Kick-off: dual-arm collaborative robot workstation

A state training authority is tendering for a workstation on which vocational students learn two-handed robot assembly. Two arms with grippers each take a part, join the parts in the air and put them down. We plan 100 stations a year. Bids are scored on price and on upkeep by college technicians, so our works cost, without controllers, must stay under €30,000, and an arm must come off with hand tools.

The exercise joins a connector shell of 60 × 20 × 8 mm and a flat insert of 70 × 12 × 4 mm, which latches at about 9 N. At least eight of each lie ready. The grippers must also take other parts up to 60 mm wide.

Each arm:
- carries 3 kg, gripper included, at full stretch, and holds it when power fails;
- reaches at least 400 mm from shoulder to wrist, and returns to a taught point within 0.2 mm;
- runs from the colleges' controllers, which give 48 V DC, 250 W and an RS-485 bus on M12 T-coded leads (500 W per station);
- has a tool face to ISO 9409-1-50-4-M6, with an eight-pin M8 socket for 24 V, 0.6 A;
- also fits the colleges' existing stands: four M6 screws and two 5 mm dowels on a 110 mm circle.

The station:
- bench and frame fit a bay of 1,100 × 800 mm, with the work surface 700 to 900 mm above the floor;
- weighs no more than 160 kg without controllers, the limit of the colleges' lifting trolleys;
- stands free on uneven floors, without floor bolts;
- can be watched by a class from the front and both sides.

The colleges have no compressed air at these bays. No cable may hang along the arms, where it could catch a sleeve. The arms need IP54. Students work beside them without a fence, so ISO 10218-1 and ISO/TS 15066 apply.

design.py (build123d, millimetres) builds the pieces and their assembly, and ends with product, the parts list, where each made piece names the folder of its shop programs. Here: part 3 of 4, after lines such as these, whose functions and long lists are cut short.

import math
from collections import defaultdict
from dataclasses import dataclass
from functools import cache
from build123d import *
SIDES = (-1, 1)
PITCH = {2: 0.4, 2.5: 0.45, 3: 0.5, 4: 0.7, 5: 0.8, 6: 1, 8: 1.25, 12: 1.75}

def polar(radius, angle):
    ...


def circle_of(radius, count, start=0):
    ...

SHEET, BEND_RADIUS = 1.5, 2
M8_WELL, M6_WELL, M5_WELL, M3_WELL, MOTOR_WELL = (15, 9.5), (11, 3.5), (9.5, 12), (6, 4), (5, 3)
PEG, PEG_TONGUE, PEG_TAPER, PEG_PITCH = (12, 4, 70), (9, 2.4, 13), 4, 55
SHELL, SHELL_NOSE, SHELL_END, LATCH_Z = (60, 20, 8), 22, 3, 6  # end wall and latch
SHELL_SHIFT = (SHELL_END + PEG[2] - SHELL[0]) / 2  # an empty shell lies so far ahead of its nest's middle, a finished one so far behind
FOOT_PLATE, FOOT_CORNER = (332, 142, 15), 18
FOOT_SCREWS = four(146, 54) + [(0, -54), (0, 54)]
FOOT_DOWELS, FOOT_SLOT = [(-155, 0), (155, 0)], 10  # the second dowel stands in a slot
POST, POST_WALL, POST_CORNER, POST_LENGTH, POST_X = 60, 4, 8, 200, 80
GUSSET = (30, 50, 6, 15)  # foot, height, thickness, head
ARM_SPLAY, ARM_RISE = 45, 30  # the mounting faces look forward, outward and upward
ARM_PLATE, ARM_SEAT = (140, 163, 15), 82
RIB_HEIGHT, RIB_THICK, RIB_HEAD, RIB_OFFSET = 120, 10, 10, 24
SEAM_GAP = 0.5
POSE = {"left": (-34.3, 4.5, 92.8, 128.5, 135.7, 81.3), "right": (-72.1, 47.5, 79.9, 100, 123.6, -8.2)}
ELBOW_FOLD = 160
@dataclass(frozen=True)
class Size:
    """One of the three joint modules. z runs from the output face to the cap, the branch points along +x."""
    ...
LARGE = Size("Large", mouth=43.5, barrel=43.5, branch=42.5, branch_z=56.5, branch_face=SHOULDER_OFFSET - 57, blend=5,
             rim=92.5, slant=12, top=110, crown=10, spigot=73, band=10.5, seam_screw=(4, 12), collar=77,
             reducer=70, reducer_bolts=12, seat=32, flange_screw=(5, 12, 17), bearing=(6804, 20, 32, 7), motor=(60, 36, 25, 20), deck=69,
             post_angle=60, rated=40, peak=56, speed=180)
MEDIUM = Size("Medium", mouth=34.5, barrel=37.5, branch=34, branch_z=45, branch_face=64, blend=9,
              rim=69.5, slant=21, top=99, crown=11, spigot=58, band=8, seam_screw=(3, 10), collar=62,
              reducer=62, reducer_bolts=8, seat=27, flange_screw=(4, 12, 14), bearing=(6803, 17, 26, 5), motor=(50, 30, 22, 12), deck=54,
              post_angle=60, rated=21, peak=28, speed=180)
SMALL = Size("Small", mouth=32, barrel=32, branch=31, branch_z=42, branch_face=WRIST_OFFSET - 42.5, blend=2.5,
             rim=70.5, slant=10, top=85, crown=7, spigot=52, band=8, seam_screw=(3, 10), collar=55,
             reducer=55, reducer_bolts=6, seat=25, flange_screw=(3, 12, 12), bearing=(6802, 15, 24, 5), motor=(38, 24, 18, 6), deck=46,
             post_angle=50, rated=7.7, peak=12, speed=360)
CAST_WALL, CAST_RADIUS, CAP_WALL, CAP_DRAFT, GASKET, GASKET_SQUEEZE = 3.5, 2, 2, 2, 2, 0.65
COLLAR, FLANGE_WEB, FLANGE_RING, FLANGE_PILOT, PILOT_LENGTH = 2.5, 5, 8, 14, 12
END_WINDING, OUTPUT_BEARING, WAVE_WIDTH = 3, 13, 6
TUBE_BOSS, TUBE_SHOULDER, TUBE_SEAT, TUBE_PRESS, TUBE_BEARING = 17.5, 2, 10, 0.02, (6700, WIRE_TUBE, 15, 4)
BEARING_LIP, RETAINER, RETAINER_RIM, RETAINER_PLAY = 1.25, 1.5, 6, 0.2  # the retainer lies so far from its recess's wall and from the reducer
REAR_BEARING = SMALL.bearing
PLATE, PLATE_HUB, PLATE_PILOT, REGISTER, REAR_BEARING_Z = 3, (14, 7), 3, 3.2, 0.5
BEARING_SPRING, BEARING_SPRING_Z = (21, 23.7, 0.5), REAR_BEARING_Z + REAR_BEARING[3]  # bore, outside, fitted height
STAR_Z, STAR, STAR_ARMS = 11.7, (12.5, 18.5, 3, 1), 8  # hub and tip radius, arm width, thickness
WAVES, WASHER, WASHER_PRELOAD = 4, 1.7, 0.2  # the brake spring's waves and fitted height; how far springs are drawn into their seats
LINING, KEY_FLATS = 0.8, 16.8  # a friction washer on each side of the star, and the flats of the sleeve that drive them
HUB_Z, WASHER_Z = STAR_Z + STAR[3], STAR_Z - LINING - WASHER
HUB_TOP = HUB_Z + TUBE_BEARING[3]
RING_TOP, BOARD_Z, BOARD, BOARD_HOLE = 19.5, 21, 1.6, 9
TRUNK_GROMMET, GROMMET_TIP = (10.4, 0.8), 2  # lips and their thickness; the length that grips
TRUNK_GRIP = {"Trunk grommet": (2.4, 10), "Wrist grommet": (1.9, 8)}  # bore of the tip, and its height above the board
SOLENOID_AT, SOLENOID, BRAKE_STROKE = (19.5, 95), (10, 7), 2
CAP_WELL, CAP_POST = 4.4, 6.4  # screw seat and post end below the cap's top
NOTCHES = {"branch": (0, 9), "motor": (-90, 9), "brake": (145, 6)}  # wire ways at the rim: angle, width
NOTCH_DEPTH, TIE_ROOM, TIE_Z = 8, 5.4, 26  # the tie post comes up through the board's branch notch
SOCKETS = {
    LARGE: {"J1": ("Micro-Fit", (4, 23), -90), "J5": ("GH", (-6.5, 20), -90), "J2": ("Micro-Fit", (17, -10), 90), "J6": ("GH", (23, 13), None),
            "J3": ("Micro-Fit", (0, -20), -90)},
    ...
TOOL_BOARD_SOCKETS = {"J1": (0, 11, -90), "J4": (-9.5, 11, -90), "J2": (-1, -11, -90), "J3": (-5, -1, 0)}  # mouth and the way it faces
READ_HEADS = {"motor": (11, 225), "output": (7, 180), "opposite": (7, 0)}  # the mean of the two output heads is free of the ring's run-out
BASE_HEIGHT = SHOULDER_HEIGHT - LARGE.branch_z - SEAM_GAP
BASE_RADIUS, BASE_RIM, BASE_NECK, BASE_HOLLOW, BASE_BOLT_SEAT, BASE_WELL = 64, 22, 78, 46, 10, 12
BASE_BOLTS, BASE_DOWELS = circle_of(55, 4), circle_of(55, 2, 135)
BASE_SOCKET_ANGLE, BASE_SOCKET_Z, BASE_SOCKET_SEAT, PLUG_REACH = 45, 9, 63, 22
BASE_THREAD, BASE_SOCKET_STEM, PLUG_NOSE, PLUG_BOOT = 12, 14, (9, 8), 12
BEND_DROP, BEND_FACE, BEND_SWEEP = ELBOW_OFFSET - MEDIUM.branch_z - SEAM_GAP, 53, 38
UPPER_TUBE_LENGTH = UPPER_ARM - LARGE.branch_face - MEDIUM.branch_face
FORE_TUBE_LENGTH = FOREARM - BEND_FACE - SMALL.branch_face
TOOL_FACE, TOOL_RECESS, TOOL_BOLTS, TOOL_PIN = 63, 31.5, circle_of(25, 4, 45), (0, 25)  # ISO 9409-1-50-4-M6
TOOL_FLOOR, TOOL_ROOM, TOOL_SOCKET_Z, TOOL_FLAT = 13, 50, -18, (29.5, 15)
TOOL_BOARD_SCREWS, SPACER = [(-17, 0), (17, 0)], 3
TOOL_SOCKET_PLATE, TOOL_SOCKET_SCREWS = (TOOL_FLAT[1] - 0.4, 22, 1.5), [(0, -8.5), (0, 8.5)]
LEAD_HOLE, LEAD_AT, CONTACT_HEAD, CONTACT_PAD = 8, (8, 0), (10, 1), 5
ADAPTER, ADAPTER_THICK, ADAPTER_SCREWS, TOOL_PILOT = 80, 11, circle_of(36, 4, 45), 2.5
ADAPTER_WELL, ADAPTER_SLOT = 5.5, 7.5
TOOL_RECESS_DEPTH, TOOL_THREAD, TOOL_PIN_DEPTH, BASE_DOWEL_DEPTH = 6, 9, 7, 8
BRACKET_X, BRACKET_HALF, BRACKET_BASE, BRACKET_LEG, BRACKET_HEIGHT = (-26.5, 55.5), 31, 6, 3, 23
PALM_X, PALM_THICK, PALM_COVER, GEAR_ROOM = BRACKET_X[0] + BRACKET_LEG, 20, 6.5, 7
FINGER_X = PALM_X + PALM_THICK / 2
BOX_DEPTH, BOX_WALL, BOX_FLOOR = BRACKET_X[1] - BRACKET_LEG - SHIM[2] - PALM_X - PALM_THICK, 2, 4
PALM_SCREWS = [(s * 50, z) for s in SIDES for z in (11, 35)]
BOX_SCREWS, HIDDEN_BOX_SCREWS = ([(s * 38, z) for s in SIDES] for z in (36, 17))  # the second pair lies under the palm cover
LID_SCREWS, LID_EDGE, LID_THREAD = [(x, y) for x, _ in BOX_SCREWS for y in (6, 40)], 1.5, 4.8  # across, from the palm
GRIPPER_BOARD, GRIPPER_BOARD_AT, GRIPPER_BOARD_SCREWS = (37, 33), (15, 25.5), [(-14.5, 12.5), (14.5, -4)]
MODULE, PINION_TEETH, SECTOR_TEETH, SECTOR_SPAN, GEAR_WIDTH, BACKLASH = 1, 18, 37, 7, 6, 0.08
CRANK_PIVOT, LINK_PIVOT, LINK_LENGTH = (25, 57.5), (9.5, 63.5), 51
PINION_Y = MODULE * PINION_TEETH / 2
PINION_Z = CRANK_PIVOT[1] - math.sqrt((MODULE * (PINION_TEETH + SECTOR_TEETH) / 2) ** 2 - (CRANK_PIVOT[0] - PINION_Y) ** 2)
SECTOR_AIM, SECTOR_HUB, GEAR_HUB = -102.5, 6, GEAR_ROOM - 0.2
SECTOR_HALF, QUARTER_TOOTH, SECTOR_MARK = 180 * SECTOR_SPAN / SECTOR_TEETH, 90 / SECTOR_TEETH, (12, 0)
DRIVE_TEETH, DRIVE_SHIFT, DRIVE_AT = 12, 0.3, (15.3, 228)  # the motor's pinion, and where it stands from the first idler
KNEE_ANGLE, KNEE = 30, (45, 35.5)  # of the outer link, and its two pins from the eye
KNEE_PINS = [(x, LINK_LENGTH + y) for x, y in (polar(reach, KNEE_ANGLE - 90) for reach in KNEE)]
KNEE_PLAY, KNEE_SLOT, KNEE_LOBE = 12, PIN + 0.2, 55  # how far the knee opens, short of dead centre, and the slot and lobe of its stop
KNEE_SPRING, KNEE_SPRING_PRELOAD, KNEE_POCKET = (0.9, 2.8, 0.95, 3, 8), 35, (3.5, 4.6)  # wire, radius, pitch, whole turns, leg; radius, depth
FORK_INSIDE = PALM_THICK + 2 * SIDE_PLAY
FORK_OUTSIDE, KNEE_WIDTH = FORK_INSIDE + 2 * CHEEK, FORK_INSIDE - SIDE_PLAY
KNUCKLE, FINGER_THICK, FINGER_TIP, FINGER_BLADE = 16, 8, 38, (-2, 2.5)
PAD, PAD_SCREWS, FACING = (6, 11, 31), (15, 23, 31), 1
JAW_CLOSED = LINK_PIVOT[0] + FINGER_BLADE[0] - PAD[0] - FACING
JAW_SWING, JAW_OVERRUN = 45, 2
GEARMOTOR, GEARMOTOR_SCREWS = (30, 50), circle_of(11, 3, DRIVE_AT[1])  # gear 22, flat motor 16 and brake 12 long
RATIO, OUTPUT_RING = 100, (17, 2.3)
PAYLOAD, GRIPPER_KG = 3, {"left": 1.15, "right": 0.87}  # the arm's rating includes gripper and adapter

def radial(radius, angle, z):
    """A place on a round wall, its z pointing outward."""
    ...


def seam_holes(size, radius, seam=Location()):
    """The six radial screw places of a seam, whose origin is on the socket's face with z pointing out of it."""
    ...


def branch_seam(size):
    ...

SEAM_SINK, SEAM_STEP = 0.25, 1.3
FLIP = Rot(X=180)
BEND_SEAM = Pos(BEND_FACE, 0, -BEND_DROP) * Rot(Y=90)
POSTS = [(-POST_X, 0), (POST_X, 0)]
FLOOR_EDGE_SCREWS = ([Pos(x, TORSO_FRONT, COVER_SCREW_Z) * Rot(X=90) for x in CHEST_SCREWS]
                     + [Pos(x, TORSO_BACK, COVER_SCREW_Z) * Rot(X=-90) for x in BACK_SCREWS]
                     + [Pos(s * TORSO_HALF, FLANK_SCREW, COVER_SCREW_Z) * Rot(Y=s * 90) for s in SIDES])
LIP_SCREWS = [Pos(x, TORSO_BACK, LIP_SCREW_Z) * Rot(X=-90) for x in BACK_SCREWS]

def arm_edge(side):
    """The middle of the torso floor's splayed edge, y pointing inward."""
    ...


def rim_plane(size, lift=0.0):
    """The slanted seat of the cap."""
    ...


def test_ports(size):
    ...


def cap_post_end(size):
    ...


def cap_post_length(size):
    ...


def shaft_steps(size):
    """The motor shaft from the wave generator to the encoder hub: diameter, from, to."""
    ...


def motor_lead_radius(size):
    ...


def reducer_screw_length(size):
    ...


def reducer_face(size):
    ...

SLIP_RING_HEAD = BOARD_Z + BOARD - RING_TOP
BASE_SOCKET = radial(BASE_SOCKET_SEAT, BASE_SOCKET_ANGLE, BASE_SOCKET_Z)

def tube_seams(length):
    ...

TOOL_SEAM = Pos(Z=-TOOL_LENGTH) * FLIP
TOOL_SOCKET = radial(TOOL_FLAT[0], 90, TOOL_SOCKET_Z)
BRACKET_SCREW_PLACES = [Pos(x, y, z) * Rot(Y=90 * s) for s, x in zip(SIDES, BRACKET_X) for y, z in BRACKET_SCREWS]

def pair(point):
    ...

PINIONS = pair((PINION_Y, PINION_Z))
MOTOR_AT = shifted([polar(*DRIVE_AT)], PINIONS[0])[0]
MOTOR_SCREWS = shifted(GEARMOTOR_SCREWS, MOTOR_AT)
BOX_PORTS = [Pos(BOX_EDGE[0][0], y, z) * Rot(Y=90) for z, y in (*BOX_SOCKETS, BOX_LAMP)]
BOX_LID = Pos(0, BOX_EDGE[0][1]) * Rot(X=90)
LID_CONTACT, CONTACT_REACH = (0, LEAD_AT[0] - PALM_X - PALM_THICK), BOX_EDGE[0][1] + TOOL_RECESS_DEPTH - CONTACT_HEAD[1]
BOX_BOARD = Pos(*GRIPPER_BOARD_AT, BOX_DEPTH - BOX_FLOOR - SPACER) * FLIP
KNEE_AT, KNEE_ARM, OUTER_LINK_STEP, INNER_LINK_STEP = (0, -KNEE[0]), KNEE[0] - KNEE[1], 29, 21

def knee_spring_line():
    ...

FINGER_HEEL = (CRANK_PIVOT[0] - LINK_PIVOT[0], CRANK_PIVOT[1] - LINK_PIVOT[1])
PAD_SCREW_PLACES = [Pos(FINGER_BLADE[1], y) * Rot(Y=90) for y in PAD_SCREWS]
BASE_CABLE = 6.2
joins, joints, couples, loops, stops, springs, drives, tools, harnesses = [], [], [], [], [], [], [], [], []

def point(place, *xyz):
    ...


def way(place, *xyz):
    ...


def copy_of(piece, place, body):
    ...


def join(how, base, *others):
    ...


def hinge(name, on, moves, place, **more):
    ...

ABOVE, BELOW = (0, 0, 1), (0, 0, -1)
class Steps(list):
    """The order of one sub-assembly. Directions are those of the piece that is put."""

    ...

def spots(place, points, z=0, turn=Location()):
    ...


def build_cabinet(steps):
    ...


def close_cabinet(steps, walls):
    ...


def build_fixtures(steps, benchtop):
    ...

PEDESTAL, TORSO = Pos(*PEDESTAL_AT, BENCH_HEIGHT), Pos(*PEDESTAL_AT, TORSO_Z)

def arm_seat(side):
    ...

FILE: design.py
def build_torso(steps, benchtop):
    """Pedestal and torso are MIG welded in a jig; then foot and arm seats are faced, drilled and reamed, and the whole is painted."""
    weldment = Steps("pedestal")
    foot = weldment.put("Foot plate", PEDESTAL, "frame")
    posts = weldment.put_all("Post", spots(PEDESTAL, POSTS, FOOT_PLATE[2]), "frame")
    floor = weldment.put("Torso floor", TORSO, "frame")
    for plate, level in ((foot, Pos(Z=FOOT_PLATE[2])), (floor, Pos(Z=FOOT_PLATE[2] + POST_LENGTH) * FLIP)):
        join("weld", plate, *posts)
        for post, centre in zip(posts, POSTS):
            for turn in (0, 180):
                corner = PEDESTAL * Pos(*centre) * level * Rot(Z=turn) * Pos(POST / 2, GUSSET[2] / 2) * Rot(X=90)
                join("weld", weldment.put("Gusset", corner, "frame", (0, 0, 1)), post, plate)
    plates = {}
    for side, piece in zip(SIDES, ("Left arm plate", "Right arm plate")):
        toe = ARM_PLATE[2] / math.cos(math.radians(ARM_RISE))
        ribs = weldment.put_all("Rib", [TORSO * arm_edge(side) * Pos(s * RIB_OFFSET - RIB_THICK / 2, toe) * Plane.YZ.location for s in SIDES], "frame")
        plates[side] = weldment.put(piece, arm_seat(side), "frame")
        join("weld", floor, plates[side], *ribs)
        join("weld", plates[side], *ribs)
    join("press", benchtop, *steps.put_all("Dowel 8x20", spots(PEDESTAL, FOOT_DOWELS, -12), "frame"))
    lower = steps.put_all("Grommet", spots(PEDESTAL, POSTS), "frame")
    steps.put_group(weldment, Location())
    steps.put_all("Cap screw M8x20", spots(PEDESTAL, FOOT_SCREWS, FOOT_PLATE[2] - M8_WELL[1]), "frame")
    upper = steps.put_all("Grommet", spots(TORSO, POSTS), "frame")
    join("press", benchtop, *lower)
    join("press", floor, *upper)
    return plates, list(zip(upper, lower))


def close_torso(steps):
    back = Steps("torso back")
    sheet = back.put("Torso back", TORSO, "frame")
    join("press", sheet, *back.put_all("Clinch nut", [TORSO * hole * FLIP for hole in LIP_SCREWS], "frame"))
    steps.put_group(back, TORSO, (0, 1, 0), 100)
    for hole in FLOOR_EDGE_SCREWS[2:]:
        steps.put("Button screw M4x8", TORSO * hole * Pos(Z=SHEET), "frame")
    steps.put("Torso hood", TORSO, "frame", travel=200)
    steps.put_all("Button screw M4x8", [TORSO * hole * Pos(Z=SHEET) for hole in FLOOR_EDGE_SCREWS[:2]], "frame")
    steps.put_all("Button screw M4x8", [TORSO * hole * Pos(Z=2 * SHEET) for hole in LIP_SCREWS], "frame")


def build_module(name, size, at, turn, case, output, case_moves, limits):
    """One joint: at is the housing's place, and its output flange stands turned against it."""
    steps, kind, rotor, pin = Steps(name + " module"), size.name, name + " rotor", name + " brake"
    flange_at, deck, deep = at * Rot(Z=turn), at * Pos(Z=size.deck), size.top
    housing = steps.put(f"{kind} housing", at, case)
    key = steps.put("Dowel 3x8", at * Pos(*size.reducer_dowel, size.seat - 4), case, BELOW)
    for port in test_ports(size):
        steps.put("Countersunk screw M2.5x6", at * port, case)
    front = steps.put_unit([(f"Bearing {size.bearing[0]} {ring} ring", at * Pos(Z=size.bearing_z), body)
                            for ring, body in (("outer", case), ("inner", rotor))], BELOW, 50)
    # The front bearing locates the shaft: it is clamped between shoulder and retainer, and takes the wave generator's thrust both ways.
    retainer_at = at * Pos(Z=size.bearing_z) * FLIP
    steps.put(f"{kind} bearing retainer", retainer_at, case)
    steps.put_all("Countersunk screw M2x6", spots(retainer_at, size.retainer_screws, RETAINER), case)
    stator = steps.put(f"{kind} stator", at * Pos(Z=size.stack_z), case, travel=deep)

    spindle = Steps(name + " spindle")
    shaft = spindle.put(f"{kind} motor shaft", at, rotor)
    magnets = spindle.put(f"{kind} rotor", at * Pos(Z=size.stack_z), rotor, travel=50)
    rear = spindle.put_unit([(f"Bearing {REAR_BEARING[0]} {ring} ring", deck * Pos(Z=REAR_BEARING_Z), body)
                             for ring, body in (("outer", case), ("inner", rotor))])
    steps.put_group(spindle, at, travel=deep)  # the front inner ring stands on a sleeve meanwhile

    shield = Steps(name + " motor plate")
    plate = shield.put(f"{kind} motor plate", deck, case)
    tie_post = shield.put("Dowel 3x30", deck * Pos(*size.tie_post), case)
    # The rear bearing slides in the plate, against a spring that preloads both bearings. It is drawn as a flat ring
    shield.put("Bearing wave washer", deck * Pos(Z=BEARING_SPRING_Z - WASHER_PRELOAD), case, BELOW)
    brake_at = deck * Pos(*polar(*SOLENOID_AT), PLATE)
    solenoid, plunger = shield.put_unit([("Brake solenoid", brake_at, case), ("Brake pin", brake_at, pin)])
    steps.put_group(shield, at, travel=50)
    steps.put_all(f"Standoff M3x{BOARD_Z - PLATE}", spots(deck, size.posts, PLATE), case, travel=50)

    # The wave generator is pressed up to the bearing by itself, while the shaft's bare tail stands on an anvil.
    wave = steps.put(f"{kind} wave generator", at * Pos(Z=shaft_steps(size)[0][1]), rotor, BELOW)

    # The hard star slips dry between two bronze washers, which turn with the hub, so that neither spring nor hub is rubbed.
    # At a friction of 0.3 it slips at 0.97, 0.49 or 0.19 Nm; at 0.2 it still holds 1.5 times the rated torque, at 0.4 it stays under the reducer's momentary limit.
    steps.put("Spring seat", deck, rotor)
    steps.put(f"{kind} wave washer", deck * Pos(Z=WASHER_Z), rotor)
    washer = steps.put("Friction washer", deck * Pos(Z=STAR_Z - LINING), rotor)
    star = steps.put("Brake star", deck * Pos(Z=STAR_Z) * Rot(Z=SOLENOID_AT[1] - 180 / STAR_ARMS), name + " star")
    steps.put("Friction washer", deck * Pos(Z=HUB_Z), rotor)
    nut = Steps(name + " encoder hub")
    carrier = nut.put("Encoder hub", deck, rotor)
    # This bearing centres the output encoder's ring, and its seals shut the reducer's grease in the hollow shaft.
    guide = nut.put_unit([(f"Bearing {TUBE_BEARING[0]} {ring} ring", deck * Pos(Z=HUB_Z), body) for ring, body in (("outer", rotor), ("inner", output))])
    steps.put_group(nut, at)
    motor_ring = steps.put("Motor encoder ring", deck * Pos(Z=HUB_TOP - 1), rotor)

    steps.put(f"{kind} O-ring", at * Pos(Z=size.seat - 0.4), case, BELOW)
    _, flexspline = steps.put_unit([(f"{kind} circular spline", at, case), (f"{kind} flexspline", flange_at, output)], BELOW)
    steps.put_all(f"Cap screw M3x{reducer_screw_length(size)}", spots(at, size.reducer_screws, reducer_face(size), FLIP), case)

    hub = Steps(name + " output")
    flange = hub.put(f"{kind} output flange", flange_at, output)
    dowel = hub.put("Dowel 3x8", flange_at * Pos(*size.flange_dowel, COLLAR - 4), output)
    tube = hub.put(f"{kind} wire tube", flange_at * Pos(Z=size.tube_foot), output)
    steps.put_group(hub, at, BELOW, deep + 10)
    steps.put_all("Cap screw M{}x{}".format(*size.flange_screw), spots(flange_at, size.flange_screws, COLLAR - FLANGE_WEB, FLIP), output)
    seal = steps.put(f"{kind} slide ring", at, case, BELOW)
    # Inner ring and encoder ring are a light press on the tube; for service, unscrewing the encoder hub draws both off.
    output_ring = steps.put("Output encoder ring", deck * Pos(Z=HUB_TOP), output)
    slip_ring = []
    if not limits:  # an endless joint; the board drops over the slip ring's keyed head
        slip_ring = steps.put_unit([("Slip ring body", deck * Pos(Z=RING_TOP), output), ("Slip ring shaft", deck * Pos(Z=RING_TOP), case)])
        join("glue", tube, slip_ring[0])

    electronics = Steps(name + " board")
    board = electronics.put(f"{kind} drive board", deck * Pos(Z=BOARD_Z), case)
    heads = electronics.put_all("Encoder read head", [deck * Rot(Z=angle) * Pos(radius, 0, BOARD_Z) for radius, angle in READ_HEADS.values()], case, BELOW)
    steps.put_group(electronics, at)
    length = cap_post_length(size)
    posts = steps.put_all("Socket post" if size is MEDIUM else f"Standoff M3x{length}", spots(deck, size.posts, BOARD_Z + BOARD), case)

    join("press", housing, front[0], seal, key)
    join("press", shaft, front[1], rear[1], wave)
    join("press", tube, flange, guide[1], output_ring)
    for base, part in ((flange, dowel), (plate, tie_post), (carrier, guide[0])):
        join("press", base, part)
    join("solder", board, *heads)
    for base, part in ((housing, stator), (shaft, magnets), (carrier, motor_ring)):
        join("glue", base, part)

    on, moves = (output, case) if case_moves else (case, output)
    hinge(name, on, moves, at, **({"range": limits} if limits else {}))
    hinge(rotor, case, rotor, at)
    hinge(name + " star", rotor, name + " star", at, holds_by=[washer, star])
    couples.append({"follows": rotor, "drive": name, "ratio": RATIO if case_moves else -RATIO, "between": [wave, flexspline], "unit": True})
    drives.append({"joint": name, "by": [stator, magnets], "rated": size.rated, "peak": size.peak, "speed": size.speed, "brake": True})
    # The pin is drawn released; without current the solenoid's own spring lifts it between the arms of the star.
    joints.append({"name": pin, "type": "slide", "on": case, "moves": pin, "at": point(brake_at, 0, 0, 0), "axis": way(at, *ABOVE),
                   "range": [0, BRAKE_STROKE], "holds_by": [solenoid, plunger]})
    stops.extend({"joint": pin, "at": end, "between": [plunger, solenoid]} for end in (0, BRAKE_STROKE))
    return Module(name, size, at, steps, case, output, housing, stator, solenoid, slip_ring, board, posts, tie_post)


@dataclass
class Module:
    name: str
    size: Size
    at: Location
    steps: Steps
    case: str
    output: str
    housing: str
    stator: str
    solenoid: str
    slip_ring: list
    board: str
    posts: list
    tie_post: str
    grommet: str = ""


def close_seam(steps, size, seam, body, socket):
    """Six radial screws, and the flat ring that is stretched over them."""
    for hole in seam_holes(size, size.lip - SEAM_SINK, seam):
        steps.put("Countersunk screw M{}x{}".format(*size.seam_screw), hole, body, travel=16)
    ring = copy_of(f"{size.name} seam ring", seam * Pos(Z=0.1 - size.band), body)
    steps.append({"put": [ring], "in_place": "opened"})
    join("press", socket, ring)  # held by its own stretch


def grommet_of(size):
    return "Trunk grommet" if size is LARGE else "Wrist grommet"


def close_module(steps, module):
    size = module.size
    if not module.slip_ring:  # the slit grommet goes round the trunk once its plugs have passed the board
        module.grommet = steps.put(grommet_of(size), module.at * Pos(Z=size.deck + BOARD_Z), module.case, travel=15)
        join("press", module.board, module.grommet)
    steps.put(f"{size.name} gasket", module.at * rim_plane(size, -GASKET_SQUEEZE / 2).location, module.case,
              (math.sin(math.radians(size.slant)), 0, math.cos(math.radians(size.slant))), 25)
    if size is MEDIUM:
        lid = Steps(module.name + " cap")
        lid.put("Medium cap", module.at, module.case)
        studs = lid.put_all("Ball stud", spots(module.at, size.posts, cap_post_end(size), FLIP), module.case)
        steps.put_group(lid, module.at, travel=25)
        for post, stud in zip(module.posts, studs):
            join("snap", post, stud)
    else:
        steps.put(f"{size.name} cap", module.at, module.case, travel=25)
        steps.put_all("Sealing screw", spots(module.at, size.posts, size.top - CAP_WELL), module.case, travel=15)

def build_arm(steps, arm, side, plate):
    q = POSE[arm]
    link = ["frame"] + [f"{arm} {name}" for name in ("shoulder link", "upper arm", "forearm", "wrist 1 link", "wrist 2 link", "hand")]
    full, out, back = [-360, 360], Pos(Z=SEAM_GAP), Pos(Z=-SEAM_GAP)

    base_at = arm_seat(side) * Rot(Z=90 * (side < 0))
    base_seam = base_at * Pos(Z=BASE_HEIGHT)
    j1 = build_module(f"{arm} base", LARGE, base_seam * out * Rot(Z=q[0]), -q[0], link[1], link[0], True, full)
    shoulder_seam = j1.at * branch_seam(LARGE)
    j2 = build_module(f"{arm} shoulder", LARGE, shoulder_seam * out * Rot(Z=180 + q[1]), -q[1], link[2], link[1], True, full)
    upper_at = j2.at * branch_seam(LARGE)
    elbow_seam = upper_at * tube_seams(UPPER_TUBE_LENGTH)[1]
    j3 = build_module(f"{arm} elbow", MEDIUM, elbow_seam * branch_seam(MEDIUM).inverse(), q[2], link[2], link[3], False,
                      [-ELBOW_FOLD - q[2], ELBOW_FOLD - q[2]])
    bend_at = j3.at * back * Rot(Z=180 + q[2])
    fore_at = bend_at * BEND_SEAM
    seams, wrists = [fore_at * tube_seams(FORE_TUBE_LENGTH)[1] * Rot(Z=180)], []
    for k in (3, 4, 5):
        at = seams[-1] * branch_seam(SMALL).inverse()
        wrists.append(build_module(f"{arm} wrist {k - 2}", SMALL, at, -q[k], link[k], link[k + 1], False, full if k < 5 else None))
        seams.append(at * back * Rot(Z=180 - q[k]))
    tool_at = seams[3] * TOOL_SEAM.inverse()

    tool = Steps(f"{arm} tool flange")
    flange = tool.put("Tool flange", tool_at, link[6])
    tool_socket = tool.put("Tool socket", tool_at * TOOL_SOCKET, link[6])
    tool.put_all("Countersunk screw M2x6", spots(tool_at * TOOL_SOCKET, TOOL_SOCKET_SCREWS, TOOL_SOCKET_PLATE[2]), link[6])
    contact = tool.put("Contact pad", tool_at * Pos(*LEAD_AT, -TOOL_RECESS_DEPTH), link[6])
    join("glue", flange, contact)
    board_at = tool_at * Pos(Z=-TOOL_FLOOR - SPACER) * FLIP
    tool.put_all("Spacer", spots(board_at, TOOL_BOARD_SCREWS, -SPACER), link[6])
    tool_board = tool.put("Tool board", board_at, link[6])
    tool.put_all("Cap screw M2.5x8", spots(board_at, TOOL_BOARD_SCREWS, BOARD), link[6])

    limb = Steps(f"{arm} arm")
    base = limb.put("Base", base_at, link[0])
    base_socket = limb.put("Base socket", base_at * BASE_SOCKET, link[0])
    for module, seam, socket in ((j1, base_seam, base), (j2, shoulder_seam, j1.housing)):
        limb.put_group(module.steps, seam, travel=20)
        close_seam(limb, LARGE, seam, module.output, socket)
    limb.put("Upper arm tube", upper_at, link[2])
    close_seam(limb, LARGE, upper_at, link[2], j2.housing)
    limb.put_group(j3.steps, elbow_seam, BELOW, 20)
    close_seam(limb, MEDIUM, elbow_seam, link[2], j3.housing)
    bend = limb.put("Forearm bend", bend_at, link[3], BELOW, 20)
    close_seam(limb, MEDIUM, bend_at, link[3], bend)
    limb.put("Forearm tube", fore_at, link[3], travel=20)
    close_seam(limb, SMALL, fore_at, link[3], bend)
    for (group, socket), seam, body in zip([(wrist.steps, wrist.housing) for wrist in wrists] + [(tool, flange)], seams, link[3:]):
        limb.put_group(group, seam, BELOW, 20)
        close_seam(limb, SMALL, seam, body, socket)
    modules = [j1, j2, j3, *wrists]
    for module in modules:
        close_module(limb, module)

    join("press", plate, *steps.put_all("Dowel 5x16", spots(base_at, BASE_DOWELS, -10), link[0]))
    steps.put_group(limb, base_at, travel=15)
    for bolt in spots(base_at, BASE_BOLTS, BASE_BOLT_SEAT):
        steps.put("Cap screw M6x20", bolt, link[0], travel=85)
    base_plug = steps.put("Base plug", base_at * BASE_SOCKET, link[0], travel=25)
    join("snap", base_socket, base_plug)
    return Arm(arm, modules, base_at, bend_at, base_socket, base_plug, tool_at, tool_socket, tool_board, board_at, contact)


@dataclass
class Arm:
    name: str
    modules: list
    base_at: Location
    bend_at: Location
    base_socket: str
    plug: str
    tool_at: Location
    tool_socket: str
    tool_board: str
    board_at: Location
    contact: str


def with_dowel(name, piece, at, body):
    """A piece for an ISO 9409-1 face, with the dowel that goes into that face's H7 hole."""
    group = Steps(name)
    plate = group.put(piece, at, body)
    join("press", plate, group.put("Dowel 6x10", at * Pos(*TOOL_PIN, -4.5), body, BELOW))
    return group, plate


def build_adapter(steps, arm):
    hand, lower = f"{arm.name} hand", arm.tool_at * Pos(Z=ADAPTER_THICK)
    steps.put_group(with_dowel(f"{arm.name} adapter", "Adapter plate", arm.tool_at, hand)[0], arm.tool_at)
    steps.put_all("Button screw M6x12", spots(arm.tool_at, TOOL_BOLTS, ADAPTER_THICK - ADAPTER_WELL), hand)
    join("glue", steps.put("Adapter base", lower, hand), steps.put("Contact extension", lower * Pos(*LEAD_AT, ADAPTER_THICK - TOOL_RECESS_DEPTH), hand))
    for screw in spots(arm.tool_at, ADAPTER_SCREWS, M3_WELL[1], FLIP):
        steps.put("Cap screw M3x12", screw, hand, travel=18)
    return lower * Pos(Z=ADAPTER_THICK)


def knees_shut(*arms):
    """With nothing against the inner links, the springs keep the knees on their stops."""
    return {f"{arm} outer link {k}": 0 for arm in arms for k in (1, 2)}


def build_gripper(steps, arm, at, opening, workpiece):
    """The gearmotor's pinion turns two meshing idlers; each swings a sector and, with it, the crank of one five-bar finger."""
    hand, grip = f"{arm.name} hand", f"{arm.name} grip"
    plane = at * Plane.YZ.offset(FINGER_X).location
    front, split_z, rear = -PALM_THICK / 2, PALM_COVER - PALM_THICK / 2, PALM_THICK / 2
    swing = math.degrees(math.asin((opening / 2 - JAW_CLOSED) / LINK_LENGTH))
    mesh = math.degrees(math.atan2(PINION_Z - CRANK_PIVOT[1], PINION_Y - CRANK_PIVOT[0]))
    halves = {1: plane * Rot(Y=180), 2: plane}
    aims = {k: SECTOR_AIM - swing + side * QUARTER_TOOTH for k, side in zip(halves, SIDES)}
    phases = {k: mesh + 180 + ((mesh - aim) * SECTOR_TEETH - 180) / PINION_TEETH for k, aim in aims.items()}
    drive_phase = DRIVE_AT[1] + 180 + ((DRIVE_AT[1] - 180 + phases[1]) * PINION_TEETH - 180) / DRIVE_TEETH
    drive_at, spindle = plane * Pos(*MOTOR_AT) * Rot(Z=drive_phase), f"{arm.name} grip motor"

    unit = Steps(f"{arm.name} gripper")
    palm = unit.put("Palm", plane * Pos(Z=split_z), hand)
    join("press", palm, *unit.put_all("Bush 6x9", spots(plane, pair(CRANK_PIVOT), GEAR_ROOM / 2), hand),
         *unit.put_all("Bush 4x7", spots(plane, PINIONS, GEAR_ROOM / 2), hand))
    motor, motor_shaft = unit.put_unit([("Gearmotor", plane * Pos(*MOTOR_AT, rear), hand), ("Gearmotor shaft", drive_at * Pos(Z=front), spindle)])
    unit.put_all("Cap screw M2.5x8", spots(plane, MOTOR_SCREWS, GEAR_ROOM / 2 + MOTOR_WELL[1], FLIP), hand)

    case, box_at = Steps(f"{arm.name} drive box"), plane * Pos(Z=rear)
    board_at, lid_at = box_at * BOX_BOARD, box_at * BOX_LID
    box = case.put("Drive box", box_at, hand)
    case.put_all("Spacer", spots(board_at, GRIPPER_BOARD_SCREWS, -SPACER), hand, travel=60)
    board = case.put("Gripper board", board_at, hand, travel=60)
    case.put_all("Cap screw M2.5x8", spots(board_at, GRIPPER_BOARD_SCREWS, BOARD), hand, travel=60)
    sockets = case.put_all("Gripper socket", [box_at * port for port in BOX_PORTS[:2]], hand)
    lamp = case.put("Status lamp", box_at * BOX_PORTS[2], hand)
    join("glue", box, lamp)
    unit.put_group(case, plane, travel=55)
    unit.put_all("Cap screw M3x16", spots(plane, HIDDEN_BOX_SCREWS, split_z + M3_WELL[1], FLIP), hand)
    top = Steps(f"{arm.name} drive box lid")
    top_plate = top.put("Drive box lid", lid_at * Pos(0, BOX_DEPTH / 2), hand)
    contact = top.put("Contact plug", lid_at * Pos(*LID_CONTACT) * FLIP, hand)
    join("glue", top_plate, contact)
    unit.put_group(top, lid_at)
    unit.put_all("Countersunk screw M2x6", spots(lid_at, LID_SCREWS, BOX_WALL), hand)

    drive_pinion = unit.put("Drive pinion", drive_at, spindle, BELOW)
    pinions, sectors = {}, {}
    for k, half in halves.items():
        pinions[k] = unit.put("Idler pinion", half * Pos(*PINIONS[1]) * Rot(Z=phases[k]), f"{arm.name} pinion {k}", ABOVE if k == 1 else BELOW)
        crank = Steps(f"{arm.name} crank shaft {k}")
        shaft = crank.put("Crank shaft", half * Pos(*CRANK_PIVOT) * Rot(Z=SECTOR_AIM - swing), f"{arm.name} crank {k}")
        sectors[k] = crank.put("Sector", half * Pos(*CRANK_PIVOT) * Rot(Z=aims[k]) * Rot(X=180 * (k == 1)), f"{arm.name} crank {k}")
        unit.put_group(crank, plane, BELOW)
        join("press", shaft, sectors[k])

    lid = Steps(f"{arm.name} palm cover")
    cover = lid.put("Palm cover", plane * Pos(Z=front), hand)
    join("press", cover, *lid.put_all("Bush 6x9", spots(plane, pair(CRANK_PIVOT), split_z, FLIP), hand),
         *lid.put_all("Bush 4x7", spots(plane, PINIONS, split_z, FLIP), hand), lid.put("Bush 5x8", plane * Pos(*MOTOR_AT, split_z) * FLIP, hand, BELOW))
    unit.put_group(lid, plane, BELOW)
    unit.put_all("Countersunk screw M3x16", spots(plane, PALM_SCREWS, front, FLIP), hand)
    unit.put_all("Countersunk screw M3x25", spots(plane, BOX_SCREWS, front, FLIP), hand)

    for k, half in halves.items():
        crank, knee, link, finger = (f"{arm.name} {body} {k}" for body in ("crank", "outer link", "inner link", "finger"))
        crank_at, link_at = (half * Pos(*pivot) * Rot(Z=-swing) for pivot in (CRANK_PIVOT, LINK_PIVOT))
        finger_at, outer_at = link_at * Pos(0, LINK_LENGTH) * Rot(Z=swing), crank_at * Pos(0, LINK_LENGTH) * Rot(Z=KNEE_ANGLE)
        # Both pins stand in one cheek; with the link's pocket still open, the spring's leg is wound behind the stop pin. The second cheek shuts it in.
        sprung, spring_at = Steps(knee + " with spring"), outer_at * Pos(*KNEE_AT, KNEE_WIDTH / 2 - KNEE_POCKET[1])
        cheeks = [sprung.put("Crank cheek", crank_at * Pos(Z=-FORK_OUTSIDE / 2), crank)]
        pins = sprung.put_all("Dowel 4x30", spots(crank_at, KNEE_PINS, -15), crank)
        outer, spring = sprung.put("Outer link", outer_at, knee), sprung.put("Knee spring", spring_at, knee)
        unit.put_group(sprung, crank_at, BELOW)
        cheeks.append(unit.put("Crank cheek", crank_at * Pos(Z=FORK_INSIDE / 2), crank, travel=6))
        for pin in pins:
            join("press", pin, *cheeks)  # down to a feeler gauge of the link's side play
        for end in (Location(), FLIP):
            unit.put("Wafer screw", crank_at * end * Pos(Z=FORK_OUTSIDE / 2), crank, travel=8)
        inner = unit.put("Inner link", link_at, link, (0, 1, 0))
        join("press", unit.put("Dowel 4x30", link_at * Pos(Z=-15), hand), palm)
        tip = Steps(finger + " with pad")
        tip.put("Finger", finger_at, finger)
        join("glue", tip.put("Finger pad", finger_at, finger, (-1, 0, 0)), tip.put("Pad facing", finger_at * Pos(FINGER_BLADE[0] - PAD[0]) * Rot(Y=-90), finger))
        tip.put_all("Countersunk screw M2.5x10", [finger_at * hole for hole in PAD_SCREW_PLACES], finger)
        unit.put_group(tip, finger_at, (0, 1, 0))
        join("press", inner, unit.put("Dowel 4x16", finger_at * Pos(Z=-KNUCKLE / 2), link))
        join("press", outer, unit.put("Dowel 4x16", finger_at * Pos(*FINGER_HEEL, -KNUCKLE / 2), knee))

        axis = Rot(Y=180 * (k == 1))
        hinge(grip if k == 1 else crank, hand, crank, crank_at * axis, **({"range": [-swing, JAW_SWING - swing], "after": knees_shut(arm.name)} if k == 1 else {}))
        hinge(f"{arm.name} pinion {k}", hand, f"{arm.name} pinion {k}", half * Pos(*PINIONS[1]) * axis)
        hinge(link, hand, link, link_at * axis)
        hinge(knee, crank, knee, outer_at * Pos(*KNEE_AT) * FLIP, range=[0, KNEE_PLAY], after={grip: 2 * KNEE_PLAY - swing, f"{arm.name} outer link {3 - k}": 0})
        stops.extend({"joint": knee, "at": end, "between": [outer, pins[1]]} for end in (0, KNEE_PLAY))
        first, _, second = knee_spring_line()
        springs.append({"copy": spring, "from": [knee, point(spring_at, *first @ 0)], "to": [crank, point(spring_at, *second @ 1)]})
        hinge(finger, knee, finger, finger_at * Pos(*FINGER_HEEL) * axis)
        loops.append({"between": [finger, link], "at": point(finger_at, 0, 0, 0), "axis": way(plane, *ABOVE)})
    hinge(spindle, hand, spindle, drive_at)
    step_up = SECTOR_TEETH / PINION_TEETH
    couples.append({"follows": f"{arm.name} pinion 1", "drive": grip, "ratio": -step_up, "between": [pinions[1], sectors[1]]})
    couples.append({"follows": f"{arm.name} pinion 2", "drive": f"{arm.name} pinion 1", "ratio": -1, "between": [pinions[2], pinions[1]]})
    couples.append({"follows": f"{arm.name} crank 2", "drive": f"{arm.name} pinion 2", "ratio": -1 / step_up, "between": [sectors[2], pinions[2]]})
    couples.append({"follows": spindle, "drive": f"{arm.name} pinion 1", "ratio": -PINION_TEETH / DRIVE_TEETH, "between": [drive_pinion, pinions[1]]})
    # 1.5 Nm x 37 / 12 x 0.9 on both cranks together: 41 N a pad, 60 at peak. At a friction of 0.6 the rubber holds 49 N, over twice the payload.
    drives.append({"joint": grip, "by": [motor, motor_shaft], "rated": 4.15, "peak": 6.1, "speed": 75, "brake": True})

    mount, bracket = with_dowel(f"{arm.name} bracket", "Gripper bracket", at, hand)
    steps.put_group(mount, at)
    steps.put_all("Button screw M6x10", spots(at, TOOL_BOLTS, BRACKET_BASE - M6_WELL[1]), hand)
    steps.put_group(unit, at, travel=30)
    steps.put_all("Countersunk screw M3x8", [at * place for place in BRACKET_SCREW_PLACES[:4]], hand, travel=12)
    steps.put("Bracket shim", box_at * Pos(Z=BOX_DEPTH), hand, (0, 1, 0), 50)
    steps.put_all("Countersunk screw M3x8", [at * place for place in BRACKET_SCREW_PLACES[4:]], hand, travel=12)

    reach = LINK_PIVOT[1] + LINK_LENGTH * math.cos(math.radians(swing)) + FINGER_TIP
    piece, held = workpiece
    steps.put(piece, at * Pos(FINGER_X, 0, reach) * held, hand, (1, 0, 0), 50)
    tools.append({"on": bracket, "at": point(at, FINGER_X, 0, reach), "payload_kg": round(PAYLOAD - GRIPPER_KG[arm.name], 2)})
    return Gripper(box_at, board, motor, sockets, lamp, contact)


@dataclass
class Gripper:
    box_at: Location
    board: str
    motor: str
    sockets: list
    lamp: str
    contact: str


# Wiring of each arm. Its controller, with mains, fuses, brake resistor and stop button, stands in a cabinet of its own.
#   48 V, held to 250 W or 5.2 A and fused at 6 A: controller > M12 power socket in the rear panel > base cable > AWG22 PTFE trunk to base, shoulder and elbow
#   48 V behind the elbow's time-lag fuse of 2 A: AWG26, then AWG28 PTFE trunk to the three wrists > slip ring > tool board
#   RS-485 bus: a twisted pair with plugs of its own, ended by 120 ohms in the controller and on the gripper board, and biased on the tool board
#   12 V, 0.6 A, on each drive board: gate drivers and brake; from it 3.3 V for the logic and the three encoder heads
#   24 V, 0.6 A, fused, on the tool board: tool socket, and through the spring pins the gripper; both boards step it down to 3.3 V
#   Joint motor: three half bridges > J3 > motor lead. Brake: low-side switch > J4 > brake lead.
#   Gripper motor, its Hall sensors and its brake: three half bridges and a low-side switch on the gripper board > J2 > gearmotor lead.
#   At a stop the controller slows the arm, then cuts the 48 V and switches its brake resistor across the arm's side; a suppressor on each board
#   takes the spikes. Under 41 V every board shuts its own 12 V off, so that the brake pins spring in; the gripper's brake keeps the grip.
#   Each trunk is a ready-made lead of thin-walled, fine-stranded wires, whose plugs pass the wire tube and the notches one after the other.
#   It is held in the board's grommet on one side of its joint, and on the other tied to a post above the board; both are reached with the cap off.

TRUNK = [("+48V", "red", 1), ("GND", "black", 1), ("BUS_A", "white", 0), ("BUS_B", "black", 0)]  # net, colour, share of the load
GRIPPER_TRUNK = [("TOOL_24V", "red", 1), *TRUNK[1:]]
PHASES = [("U", "yellow", 1), ("V", "green", 1), ("W", "blue", 1)]
BRAKE = [("+12V", "red", 1), ("BRAKE", "black", 1)]
TOOL_IO = [("AI0", "white", 0), ("AI1", "brown", 0), ("DI1", "green", 0), ("DI0", "yellow", 0),
           ("TOOL_24V", "grey", 1), ("DO1", "pink", 0.2), ("DO0", "blue", 0.2), ("GND", "red", 1)]
GEARMOTOR_LEADS = [*PHASES, ("+3V3", "brown", 0), ("GND", "black", 0), ("HALL_U", "white", 0), ("HALL_V", "grey", 0), ("HALL_W", "violet", 0),
                   ("TOOL_24V", "red", 0.1), ("BRAKE", "orange", 0.1)]
LAMP = [("GND", "black", 1), ("LAMP", "red", 1)]
BUS_WIRE, SLACK_TURN = "AWG28 PTFE flex", 22
FREE_LENGTH = {  # from end to hold, hold to hold and hold to end
    "base cable": (195, 238, 205), "base trunk": (237,), "shoulder trunk": (348,), "upper arm trunk": (255,),
    "forearm trunk": (345,), "wrist 1 trunk": (125,), "wrist 2 trunk": (124,), "tool feed": (130,), "tool socket lead": (13,),
    "slip ring supply": (24,), "slip ring bus": (26,),
    "large motor lead": (36,), "medium motor lead": (34,), "small motor lead": (33,),
    "large brake lead": (45,), "medium brake lead": (38,), "small brake lead": (34,),
    "contact lead": (18,), "gripper lead": (75,), "gripper socket lead 1": (45,), "gripper socket lead 2": (21,), "lamp lead": (24,), "gearmotor lead": (21,),
}
TAIL_LENGTH = {  # from a trunk's hold to each of its plugs
    "Large": {"J1": 24, "J5": 28, "J2": 32, "J6": 23}, "Medium": {"J1": 26, "J5": 27, "J2": 30, "J6": 22},
    "Small": {"J1": 24, "J5": 26, "J2": 23, "J6": 20}, "Tool": {"J1": 16, "J4": 16},
}


def lead(unit_copy, place, nets, radius=1.25, by="lead"):
    """Wires that leave a unit on a small circle, along the place's z."""
    pins = {str(pin): point(place, *xy, 0) for pin, xy in enumerate(circle_of(radius, len(nets)), 1)}
    return {"on": unit_copy, "by": by, "at": point(place, 0, 0, 0), "out": way(place, *ABOVE), "pins": pins}


def plug(board, ref, **more):
    return {"board": board, "ref": ref, **more}


def loom(owner, name, after, ends, via, nets, wire, amps, **cover):
    """A lead between two ends, along these points."""
    harnesses.append({"name": f"{owner} {name}", "after": after, "ends": dict(zip("ab", ends)), "runs": [{"via": ["a", *FREE_LENGTH[name], *via, "b"], **cover}],
                      "wires": [[net, f"a.{pin}", f"b.{pin}", f"{wire} {colour}", max(share * amps, 0.01)] for pin, (net, colour, share) in enumerate(nets, 1)]})


@dataclass
class Fork:
    """An end of a trunk: its hold, the tails from there to the supply and the bus plug (plug, length, point), and the way on."""

    hold: dict
    tails: list
    onward: list


def trunk(owner, name, after, start, between, end, wire, amps, nets=TRUNK):
    """Supply and bus, twisted as a star quad with each pair on a diagonal, from a fork or a unit's leads to a fork."""
    ends, holds, runs, pins = {}, {}, [], []
    for key, side in zip("ab", (start, end)):
        if isinstance(side, Fork):
            holds[key] = side.hold
            for use, (socket, length, bow) in zip(("supply", "bus"), side.tails):
                ends[f"{key} {use}"] = socket
                runs.append({"via": [key, length, bow, f"{key} {use}"], **({"cover": "twisted"} if use == "bus" else {})})
            pins.append([f"{key} {use}.{pin}" for use in ("supply", "bus") for pin in (1, 2)])
        else:
            ends[key] = side
            pins.append([f"{key}.{pin}" for pin in (1, 2, 3, 4)])
    runs.append({"via": ["a", *FREE_LENGTH[name], *getattr(start, "onward", []), *between, *end.onward[::-1], "b"], "cover": "twisted"})
    harnesses.append({"name": f"{owner} {name}", "after": after, "ends": ends, "holds": holds, "runs": runs,
                      "wires": [[net, a, b, f"{wire if share else BUS_WIRE} {colour}", max(share * amps, 0.01)] for (net, colour, share), a, b in zip(nets, *pins)]})


def notch(module, name, z=BOARD_Z):
    return point(module.at, *polar(module.size.room - NOTCH_DEPTH / 2, NOTCHES[name][0]), module.size.deck + z)


def trunk_plug(module, ref):
    rating = {"amps": 6} if SOCKETS[module.size][ref][0] == "Micro-Fit" else {}  # a two-way Micro-Fit on AWG22
    return plug(module.board, ref, keyed="the sockets toward axis and branch are wired alike", **rating)


def tails(module, refs, hold):
    """Each tail rises from the hold and bows over to its socket."""
    size, (x, y, z) = module.size, hold
    return [(trunk_plug(module, ref), TAIL_LENGTH[size.name][ref], point(module.at, 0.7 * x + 0.3 * u, 0.7 * y + 0.3 * v, size.deck + BOARD_Z + BOARD + 12))
            for ref in refs for u, v in [SOCKETS[size][ref][1]]]


def along_the_tube(module):
    return [point(module.at, 0, 0, z) for z in (module.size.deck / 2, module.size.tube_foot)]


def down_the_axis(module):
    tip = (0, 0, module.size.deck + BOARD_Z + BOARD + TRUNK_GRIP[grommet_of(module.size)][1] - GROMMET_TIP / 2)
    grommet = {"by": module.grommet, "at": point(module.at, *tip), "along": way(module.at, *BELOW), "after": module.grommet}
    return Fork(grommet, tails(module, ("J1", "J5"), tip), along_the_tube(module))


def out_of_the_branch(module, slack_turn=False):
    """The trunk keeps to the branch's axis up to the stator's sleeve. The shoulder's thicker one shares its twist with a slack turn."""
    size, (x, y) = module.size, module.size.tie_post
    knot = (x, y - 1.6 - TRUNK_GRIP["Wrist grommet" if size is SMALL else "Trunk grommet"][0] / 2, size.deck + TIE_Z)
    tie = {"tie": module.tie_post, "at": point(module.at, *knot), "along": way(module.at, *BELOW)}
    if slack_turn:
        onward = [(size.room - 3, 0, size.deck + 10), *((size.barrel + 4, u, size.branch_z + v) for u, v in (polar(SLACK_TURN, a) for a in range(30, -380, -50)))]
    else:
        onward = [(size.room - 3, 1, size.deck + PLATE + 2), (size.barrel, 0, size.branch_z)]
    return Fork(tie, tails(module, ("J2", "J6"), knot), [point(module.at, *p) for p in onward])


def wire_module(module):
    size, after = module.size, f"@{module.name} board"
    winding = module.at * Pos(0, -motor_lead_radius(size), size.stack_z + size.motor[3] + END_WINDING)
    wire, amps = {LARGE: ("AWG20 silicone", 4.5), MEDIUM: ("AWG22 silicone", 2.5), SMALL: ("AWG24 silicone", 1.6)}[size]
    loom(module.name, f"{size.name.lower()} motor lead", module.stator, (lead(module.stator, winding, PHASES), plug(module.board, "J3", after=after)),
         [notch(module, "motor", PLATE_HUB[1]), notch(module, "motor")], PHASES, wire, amps, dressed=True)
    coil = module.at * Pos(*polar(*SOLENOID_AT)) * radial(SOLENOID[0] / 2, 180, size.deck + PLATE + 3)
    loom(module.name, f"{size.name.lower()} brake lead", after, (lead(module.solenoid, coil, BRAKE, 0.6), plug(module.board, "J4")),
         [notch(module, "brake", STAR_Z), notch(module, "brake")], BRAKE, "AWG28 silicone", 0.1)


def wire_arm(arm):
    j1, j2, j3, j4, j5, j6 = arm.modules
    for module in arm.modules:
        wire_module(module)
    inlet = lead(arm.base_socket, arm.base_at * BASE_SOCKET * Pos(Z=-BASE_SOCKET_STEM) * FLIP, TRUNK)
    foot = [point(arm.base_at * BASE_SOCKET, 0, 0, -45), point(arm.base_at, 0, 0, 40)]
    bend = [point(arm.bend_at, 10, 0, 10 - BEND_DROP), point(arm.bend_at * BEND_SEAM, 0, 0, 0)]
    for name, start, between, end, module, gauge, amps in (
            ("base trunk", inlet, foot, down_the_axis(j1), j1, 22, 5.2),
            ("shoulder trunk", out_of_the_branch(j1, slack_turn=True), [], down_the_axis(j2), j2, 22, 5),
            ("upper arm trunk", out_of_the_branch(j2), [], out_of_the_branch(j3), j3, 22, 3.5),
            ("forearm trunk", down_the_axis(j3), bend, out_of_the_branch(j4), j4, 26, 1.5),
            ("wrist 1 trunk", down_the_axis(j4), [], out_of_the_branch(j5), j5, 28, 1.2),
            ("wrist 2 trunk", down_the_axis(j5), [], out_of_the_branch(j6), j6, 28, 0.8)):
        nets = [("WRIST_48V>+48V", "red", 1), *TRUNK[1:]] if module is j4 else TRUNK
        trunk(arm.name, name, "@" + module.steps.name, start, between, end, f"AWG{gauge} PTFE flex", amps, nets)

    (body, shaft), ring = j6.slip_ring, j6.at * Pos(Z=SMALL.deck + RING_TOP)
    for name, ref, nets, x, cover in (("slip ring supply", "J1", TRUNK[:2], 1.5, {}), ("slip ring bus", "J5", TRUNK[2:], -1.5, {"cover": "twisted"})):
        loom(arm.name, name, f"@{j6.name} board", (lead(shaft, ring * Pos(x, -2, SLIP_RING_HEAD + 1), nets, 0.5), trunk_plug(j6, ref)),
             [point(ring, 1.5 * x, 3, SLIP_RING_HEAD + 8)], nets, BUS_WIRE, 0.4, **cover)
    breakout = {"at": point(arm.board_at, -4, -3, 9), "along": way(arm.board_at, 0, 1, 0)}
    sockets = [(plug(arm.tool_board, ref), length, point(arm.board_at, TOOL_BOARD_SOCKETS[ref][0], 4, 4)) for ref, length in TAIL_LENGTH["Tool"].items()]
    service_loop = [point(arm.board_at, *polar(13, angle), z) for angle, z in ((280, 11), (350, 14), (70, 17))]
    trunk(arm.name, "tool feed", "@" + j6.steps.name, lead(body, ring * Pos(Z=-16) * FLIP, TRUNK, 0.9), along_the_tube(j6),
          Fork(breakout, sockets, service_loop), BUS_WIRE, 0.4)
    loom(arm.name, "tool socket lead", arm.tool_board,
         (lead(arm.tool_socket, arm.tool_at * TOOL_SOCKET * Pos(Z=-4) * FLIP, TOOL_IO), plug(arm.tool_board, "J2")),
         [], TOOL_IO, "AWG30 PTFE", 0.6)
    pad = arm.tool_at * Pos(*LEAD_AT, -TOOL_RECESS_DEPTH - CONTACT_PAD) * FLIP
    loom(arm.name, "contact lead", arm.tool_board, (lead(arm.contact, pad, GRIPPER_TRUNK, 0.9), plug(arm.tool_board, "J3")),
         [point(arm.board_at, *LEAD_AT, 0)], GRIPPER_TRUNK, "AWG28 PTFE", 0.6, cover="twisted")


def wire_hand(arm, gripper):
    """All is plugged before the drive box's lid goes on."""
    box, board, wire = gripper.box_at, gripper.board, "AWG28 PTFE"
    inlet = box * BOX_LID * Pos(*LID_CONTACT, -CONTACT_HEAD[1]) * FLIP
    loom(arm.name, "gripper lead", f"@{arm.name} drive box",
         (lead(gripper.contact, inlet, GRIPPER_TRUNK, 0.9), plug(board, "J1", keyed="the three sockets are wired alike")),
         [point(box, 4, 30, 10), point(box, 10, 36, 20), point(box, 10, 18, 28)], GRIPPER_TRUNK, wire, 0.6, cover="twisted")
    for k, (socket, port) in enumerate(zip(gripper.sockets, BOX_PORTS), 1):
        loom(arm.name, f"gripper socket lead {k}", socket,
             (lead(socket, box * port * Pos(Z=-6) * FLIP, GRIPPER_TRUNK, 0.9), plug(board, f"J{k + 2}", keyed="the three sockets are wired alike")),
             [], GRIPPER_TRUNK, wire, 0.5, cover="twisted")
    loom(arm.name, "lamp lead", gripper.lamp, (lead(gripper.lamp, box * BOX_PORTS[2] * Pos(Z=-8) * FLIP, LAMP, 0.6), plug(board, "D1")), [], LAMP,
         "AWG30 PTFE", 0.01)
    motor = box * Pos(*MOTOR_AT) * radial(GEARMOTOR[0] / 2, 20, GEARMOTOR[1] / 2)
    loom(arm.name, "gearmotor lead", f"@{arm.name} drive box", (lead(gripper.motor, motor, GEARMOTOR_LEADS, 1.4), plug(board, "J2")), [],
         GEARMOTOR_LEADS, "AWG30 PTFE", 0.5)


def wire_base(arm, side, grommets, socket):
    (outlet, outlet_at), boot = socket, arm.base_at * BASE_SOCKET * Pos(PLUG_BOOT, 0, PLUG_REACH) * Rot(Y=90)
    holds = {name: {"by": grommet, "at": point(level, side * POST_X, 0, -3), "along": list(BELOW)}
             for name, grommet, level in zip(("torso", "bench"), grommets, (TORSO, PEDESTAL))}
    in_torso, in_post, in_cabinet = FREE_LENGTH["base cable"]
    harnesses.append({
        "name": f"{arm.name} base cable", "after": arm.plug, "holds": holds,
        "ends": {"arm": {"on": arm.base_socket, "drawn": arm.plug, "by": "push-pull 4", "amps": 10, "at": point(boot, 0, 0, 0), "out": way(boot, *ABOVE)},
                 "panel": lead(outlet, outlet_at * Pos(Z=-10) * FLIP, TRUNK, 2.5, "solder") | {"after": outlet}},
        "runs": [["arm", in_torso, point(TORSO, side * 125, 58, 75), "torso", in_post, "bench", in_cabinet, "panel"]],
        "cables": [{"kind": "4x0.5 screened twisted pair cable", "d": BASE_CABLE, "from": "arm", "to": "panel",
                    "cores": [[net, str(pin), str(pin), colour, max(5.2 * share, 0.01)] for pin, (net, colour, share) in enumerate(TRUNK, 1)]}]})


def build_station():
    steps = Steps()
    benchtop, walls = build_cabinet(steps)
    plates, grommets = build_torso(steps, benchtop)
    build_fixtures(steps, benchtop)
    left, right = (build_arm(steps, name, side, plates[side]) for name, side in zip(POSE, SIDES))
    # The shell is held where the tray's finger slot lets the pads take it
    grippers = [build_gripper(steps, left, build_adapter(steps, left), SHELL[1], ("Shell", Pos(SHELL_SHIFT, 0, -SHELL[2] / 2 - 1) * FLIP)),
                build_gripper(steps, right, right.tool_at, PEG[1], ("Peg", Pos(0, 0, PEG[2] - 10) * FLIP))]
    close_torso(steps)
    sockets = close_cabinet(steps, walls)
    for arm, gripper, side, pair_of_grommets, socket in zip((left, right), grippers, SIDES, grommets, reversed(sockets)):
        wire_base(arm, side, pair_of_grommets, socket)
        wire_arm(arm)
        wire_hand(arm, gripper)
    return steps


# The list of pieces

JOINT_GREY, TUBE_GREY, TEAL, RING_GREY = "#73706b paint", "#8e8d88 anodised", "#3f9299 plastic", "#3d3b38 rubber"
STAND_GREY, HOOD_GREY, BENCH_GREY, PANEL_WHITE = "#5a5955 paint", "#555451 paint", "#48494b anodised", "#dcdbd2 paint"
GRIPPER_GREY, LINK_GREY, WHITE = "#8f9397 anodised", "#66696d anodised", "#e2e1dc plastic"
ALUMINIUM, CASTING, STEEL = "aluminium 6061-T6", "aluminium A356", "mild steel S235"

MADE = {
    **dict.fromkeys(("Leg", "Long rail", "Short rail"), ("aluminium 6063-T6", "aluminium")),
    **dict.fromkeys(("Front panel", "Rear panel", "Side panel", "Floor panel"), ("steel DC01", PANEL_WHITE)),
    "Benchtop": (ALUMINIUM, BENCH_GREY),
    **dict.fromkeys(("Tray", "Peg block"), ("acetal (POM)", WHITE)),
    **dict.fromkeys(("Foot plate", "Post", "Gusset", "Torso floor", "Rib", "Left arm plate", "Right arm plate"), (STEEL, STAND_GREY)),
    **dict.fromkeys(("Torso hood", "Torso back"), ("steel DC01", HOOD_GREY)),
    "Base": (ALUMINIUM, JOINT_GREY),
    **dict.fromkeys(("Upper arm tube", "Forearm tube", "Tool flange"), (ALUMINIUM, TUBE_GREY)),
    "Forearm bend": (CASTING, JOINT_GREY),
    "Brake star": ("spring steel", "blackened steel"),
    "Friction washer": ("phosphor bronze", "bronze"),
    "Bracket shim": ("stainless steel 304", "stainless steel"),
    **dict.fromkeys(("Encoder hub", "Spring seat"), ("steel C45", "blackened steel")),
    **dict.fromkeys(("Tool board", "Gripper board"), ("FR4", "green plastic")),
    **dict.fromkeys(("Adapter plate", "Adapter base"), (ALUMINIUM, "#dcdbd2 anodised")),
    **dict.fromkeys(("Gripper bracket", "Palm", "Palm cover", "Drive box", "Drive box lid"), (ALUMINIUM, GRIPPER_GREY)),
    "Finger": ("aluminium 7075-T6", GRIPPER_GREY),
    **dict.fromkeys(("Crank cheek", "Outer link", "Inner link"), ("aluminium 7075-T6", LINK_GREY)),
    "Finger pad": (ALUMINIUM, "aluminium"),
    "Pad facing": ("rubber NBR", "#7b7975 rubber"),
    "Knee spring": ("spring steel", "steel"),
    **dict.fromkeys(("Drive pinion", "Idler pinion", "Sector", "Crank shaft"), ("steel C45", "blackened steel")),
}
MODULE_PIECES = {  # the gasket's foam is closed-cell EPDM
    "housing": (CASTING, JOINT_GREY), "cap": ("PC-ABS", TEAL), "gasket": ("foam", RING_GREY), "seam ring": ("rubber NBR", RING_GREY),
    "slide ring": ("PTFE", "black plastic"), "output flange": ("aluminium 7075-T6", "aluminium"), "wire tube": ("stainless steel 304", "stainless steel"),
    "motor shaft": ("steel C45", "steel"), "motor plate": (ALUMINIUM, "aluminium"), "drive board": ("FR4", "green plastic"),
    "bearing retainer": ("stainless steel 304", "stainless steel"),
}
BRIGHT_SCREWS = ("Cap screw M8x16", "Cap screw M8x20", "Button screw M4x8", "Countersunk screw M2.5x6", "Countersunk screw M2.5x10",
                 "Countersunk screw M3x8", "Countersunk screw M3x16", "Countersunk screw M3x25")
# Reducer size, and grams of circular spline, flexspline and wave generator; motor ratings, and grams of stator and rotor.
REDUCERS = {LARGE: (20, 340, 270, 55), MEDIUM: (17, 245, 185, 35), SMALL: (14, 190, 130, 25)}
MOTORS = {LARGE: ("0.61 Nm, 1.9 Nm peak", 245, 72), MEDIUM: ("0.32 Nm, 1.1 Nm peak", 98, 26), SMALL: ("0.11 Nm, 0.33 Nm peak", 43, 10)}
BEARING_GRAMS = {LARGE: (10, 8), MEDIUM: (4.5, 3.5), SMALL: (4, 3)}  # outer ring, inner ring with the balls
BRAKE_SPRINGS = {LARGE: (0.25, 2, 2.5, 150), MEDIUM: (0.25, 1, 2.5, 75), SMALL: (0.2, 1, 2.35, 30)}  # strip, turns, free height, newtons as fitted


def thread(diameter, start, end, male=False, pitch=None):
    return {"male": male, "d": diameter, "pitch": pitch or PITCH[diameter], "from": list(start), "to": list(end)}


def unit(name, grams, finish="steel", material="steel", **more):
    return {"bought": name, "grams": grams, "finish": finish, "material": material, **more}


def socket_entry(name, size, stem, finish="nickel"):
    return unit(name, size * size / 16, finish, "brass", threads=[thread(size, (0, 0, 0), (0, 0, -stem), True, 1)])
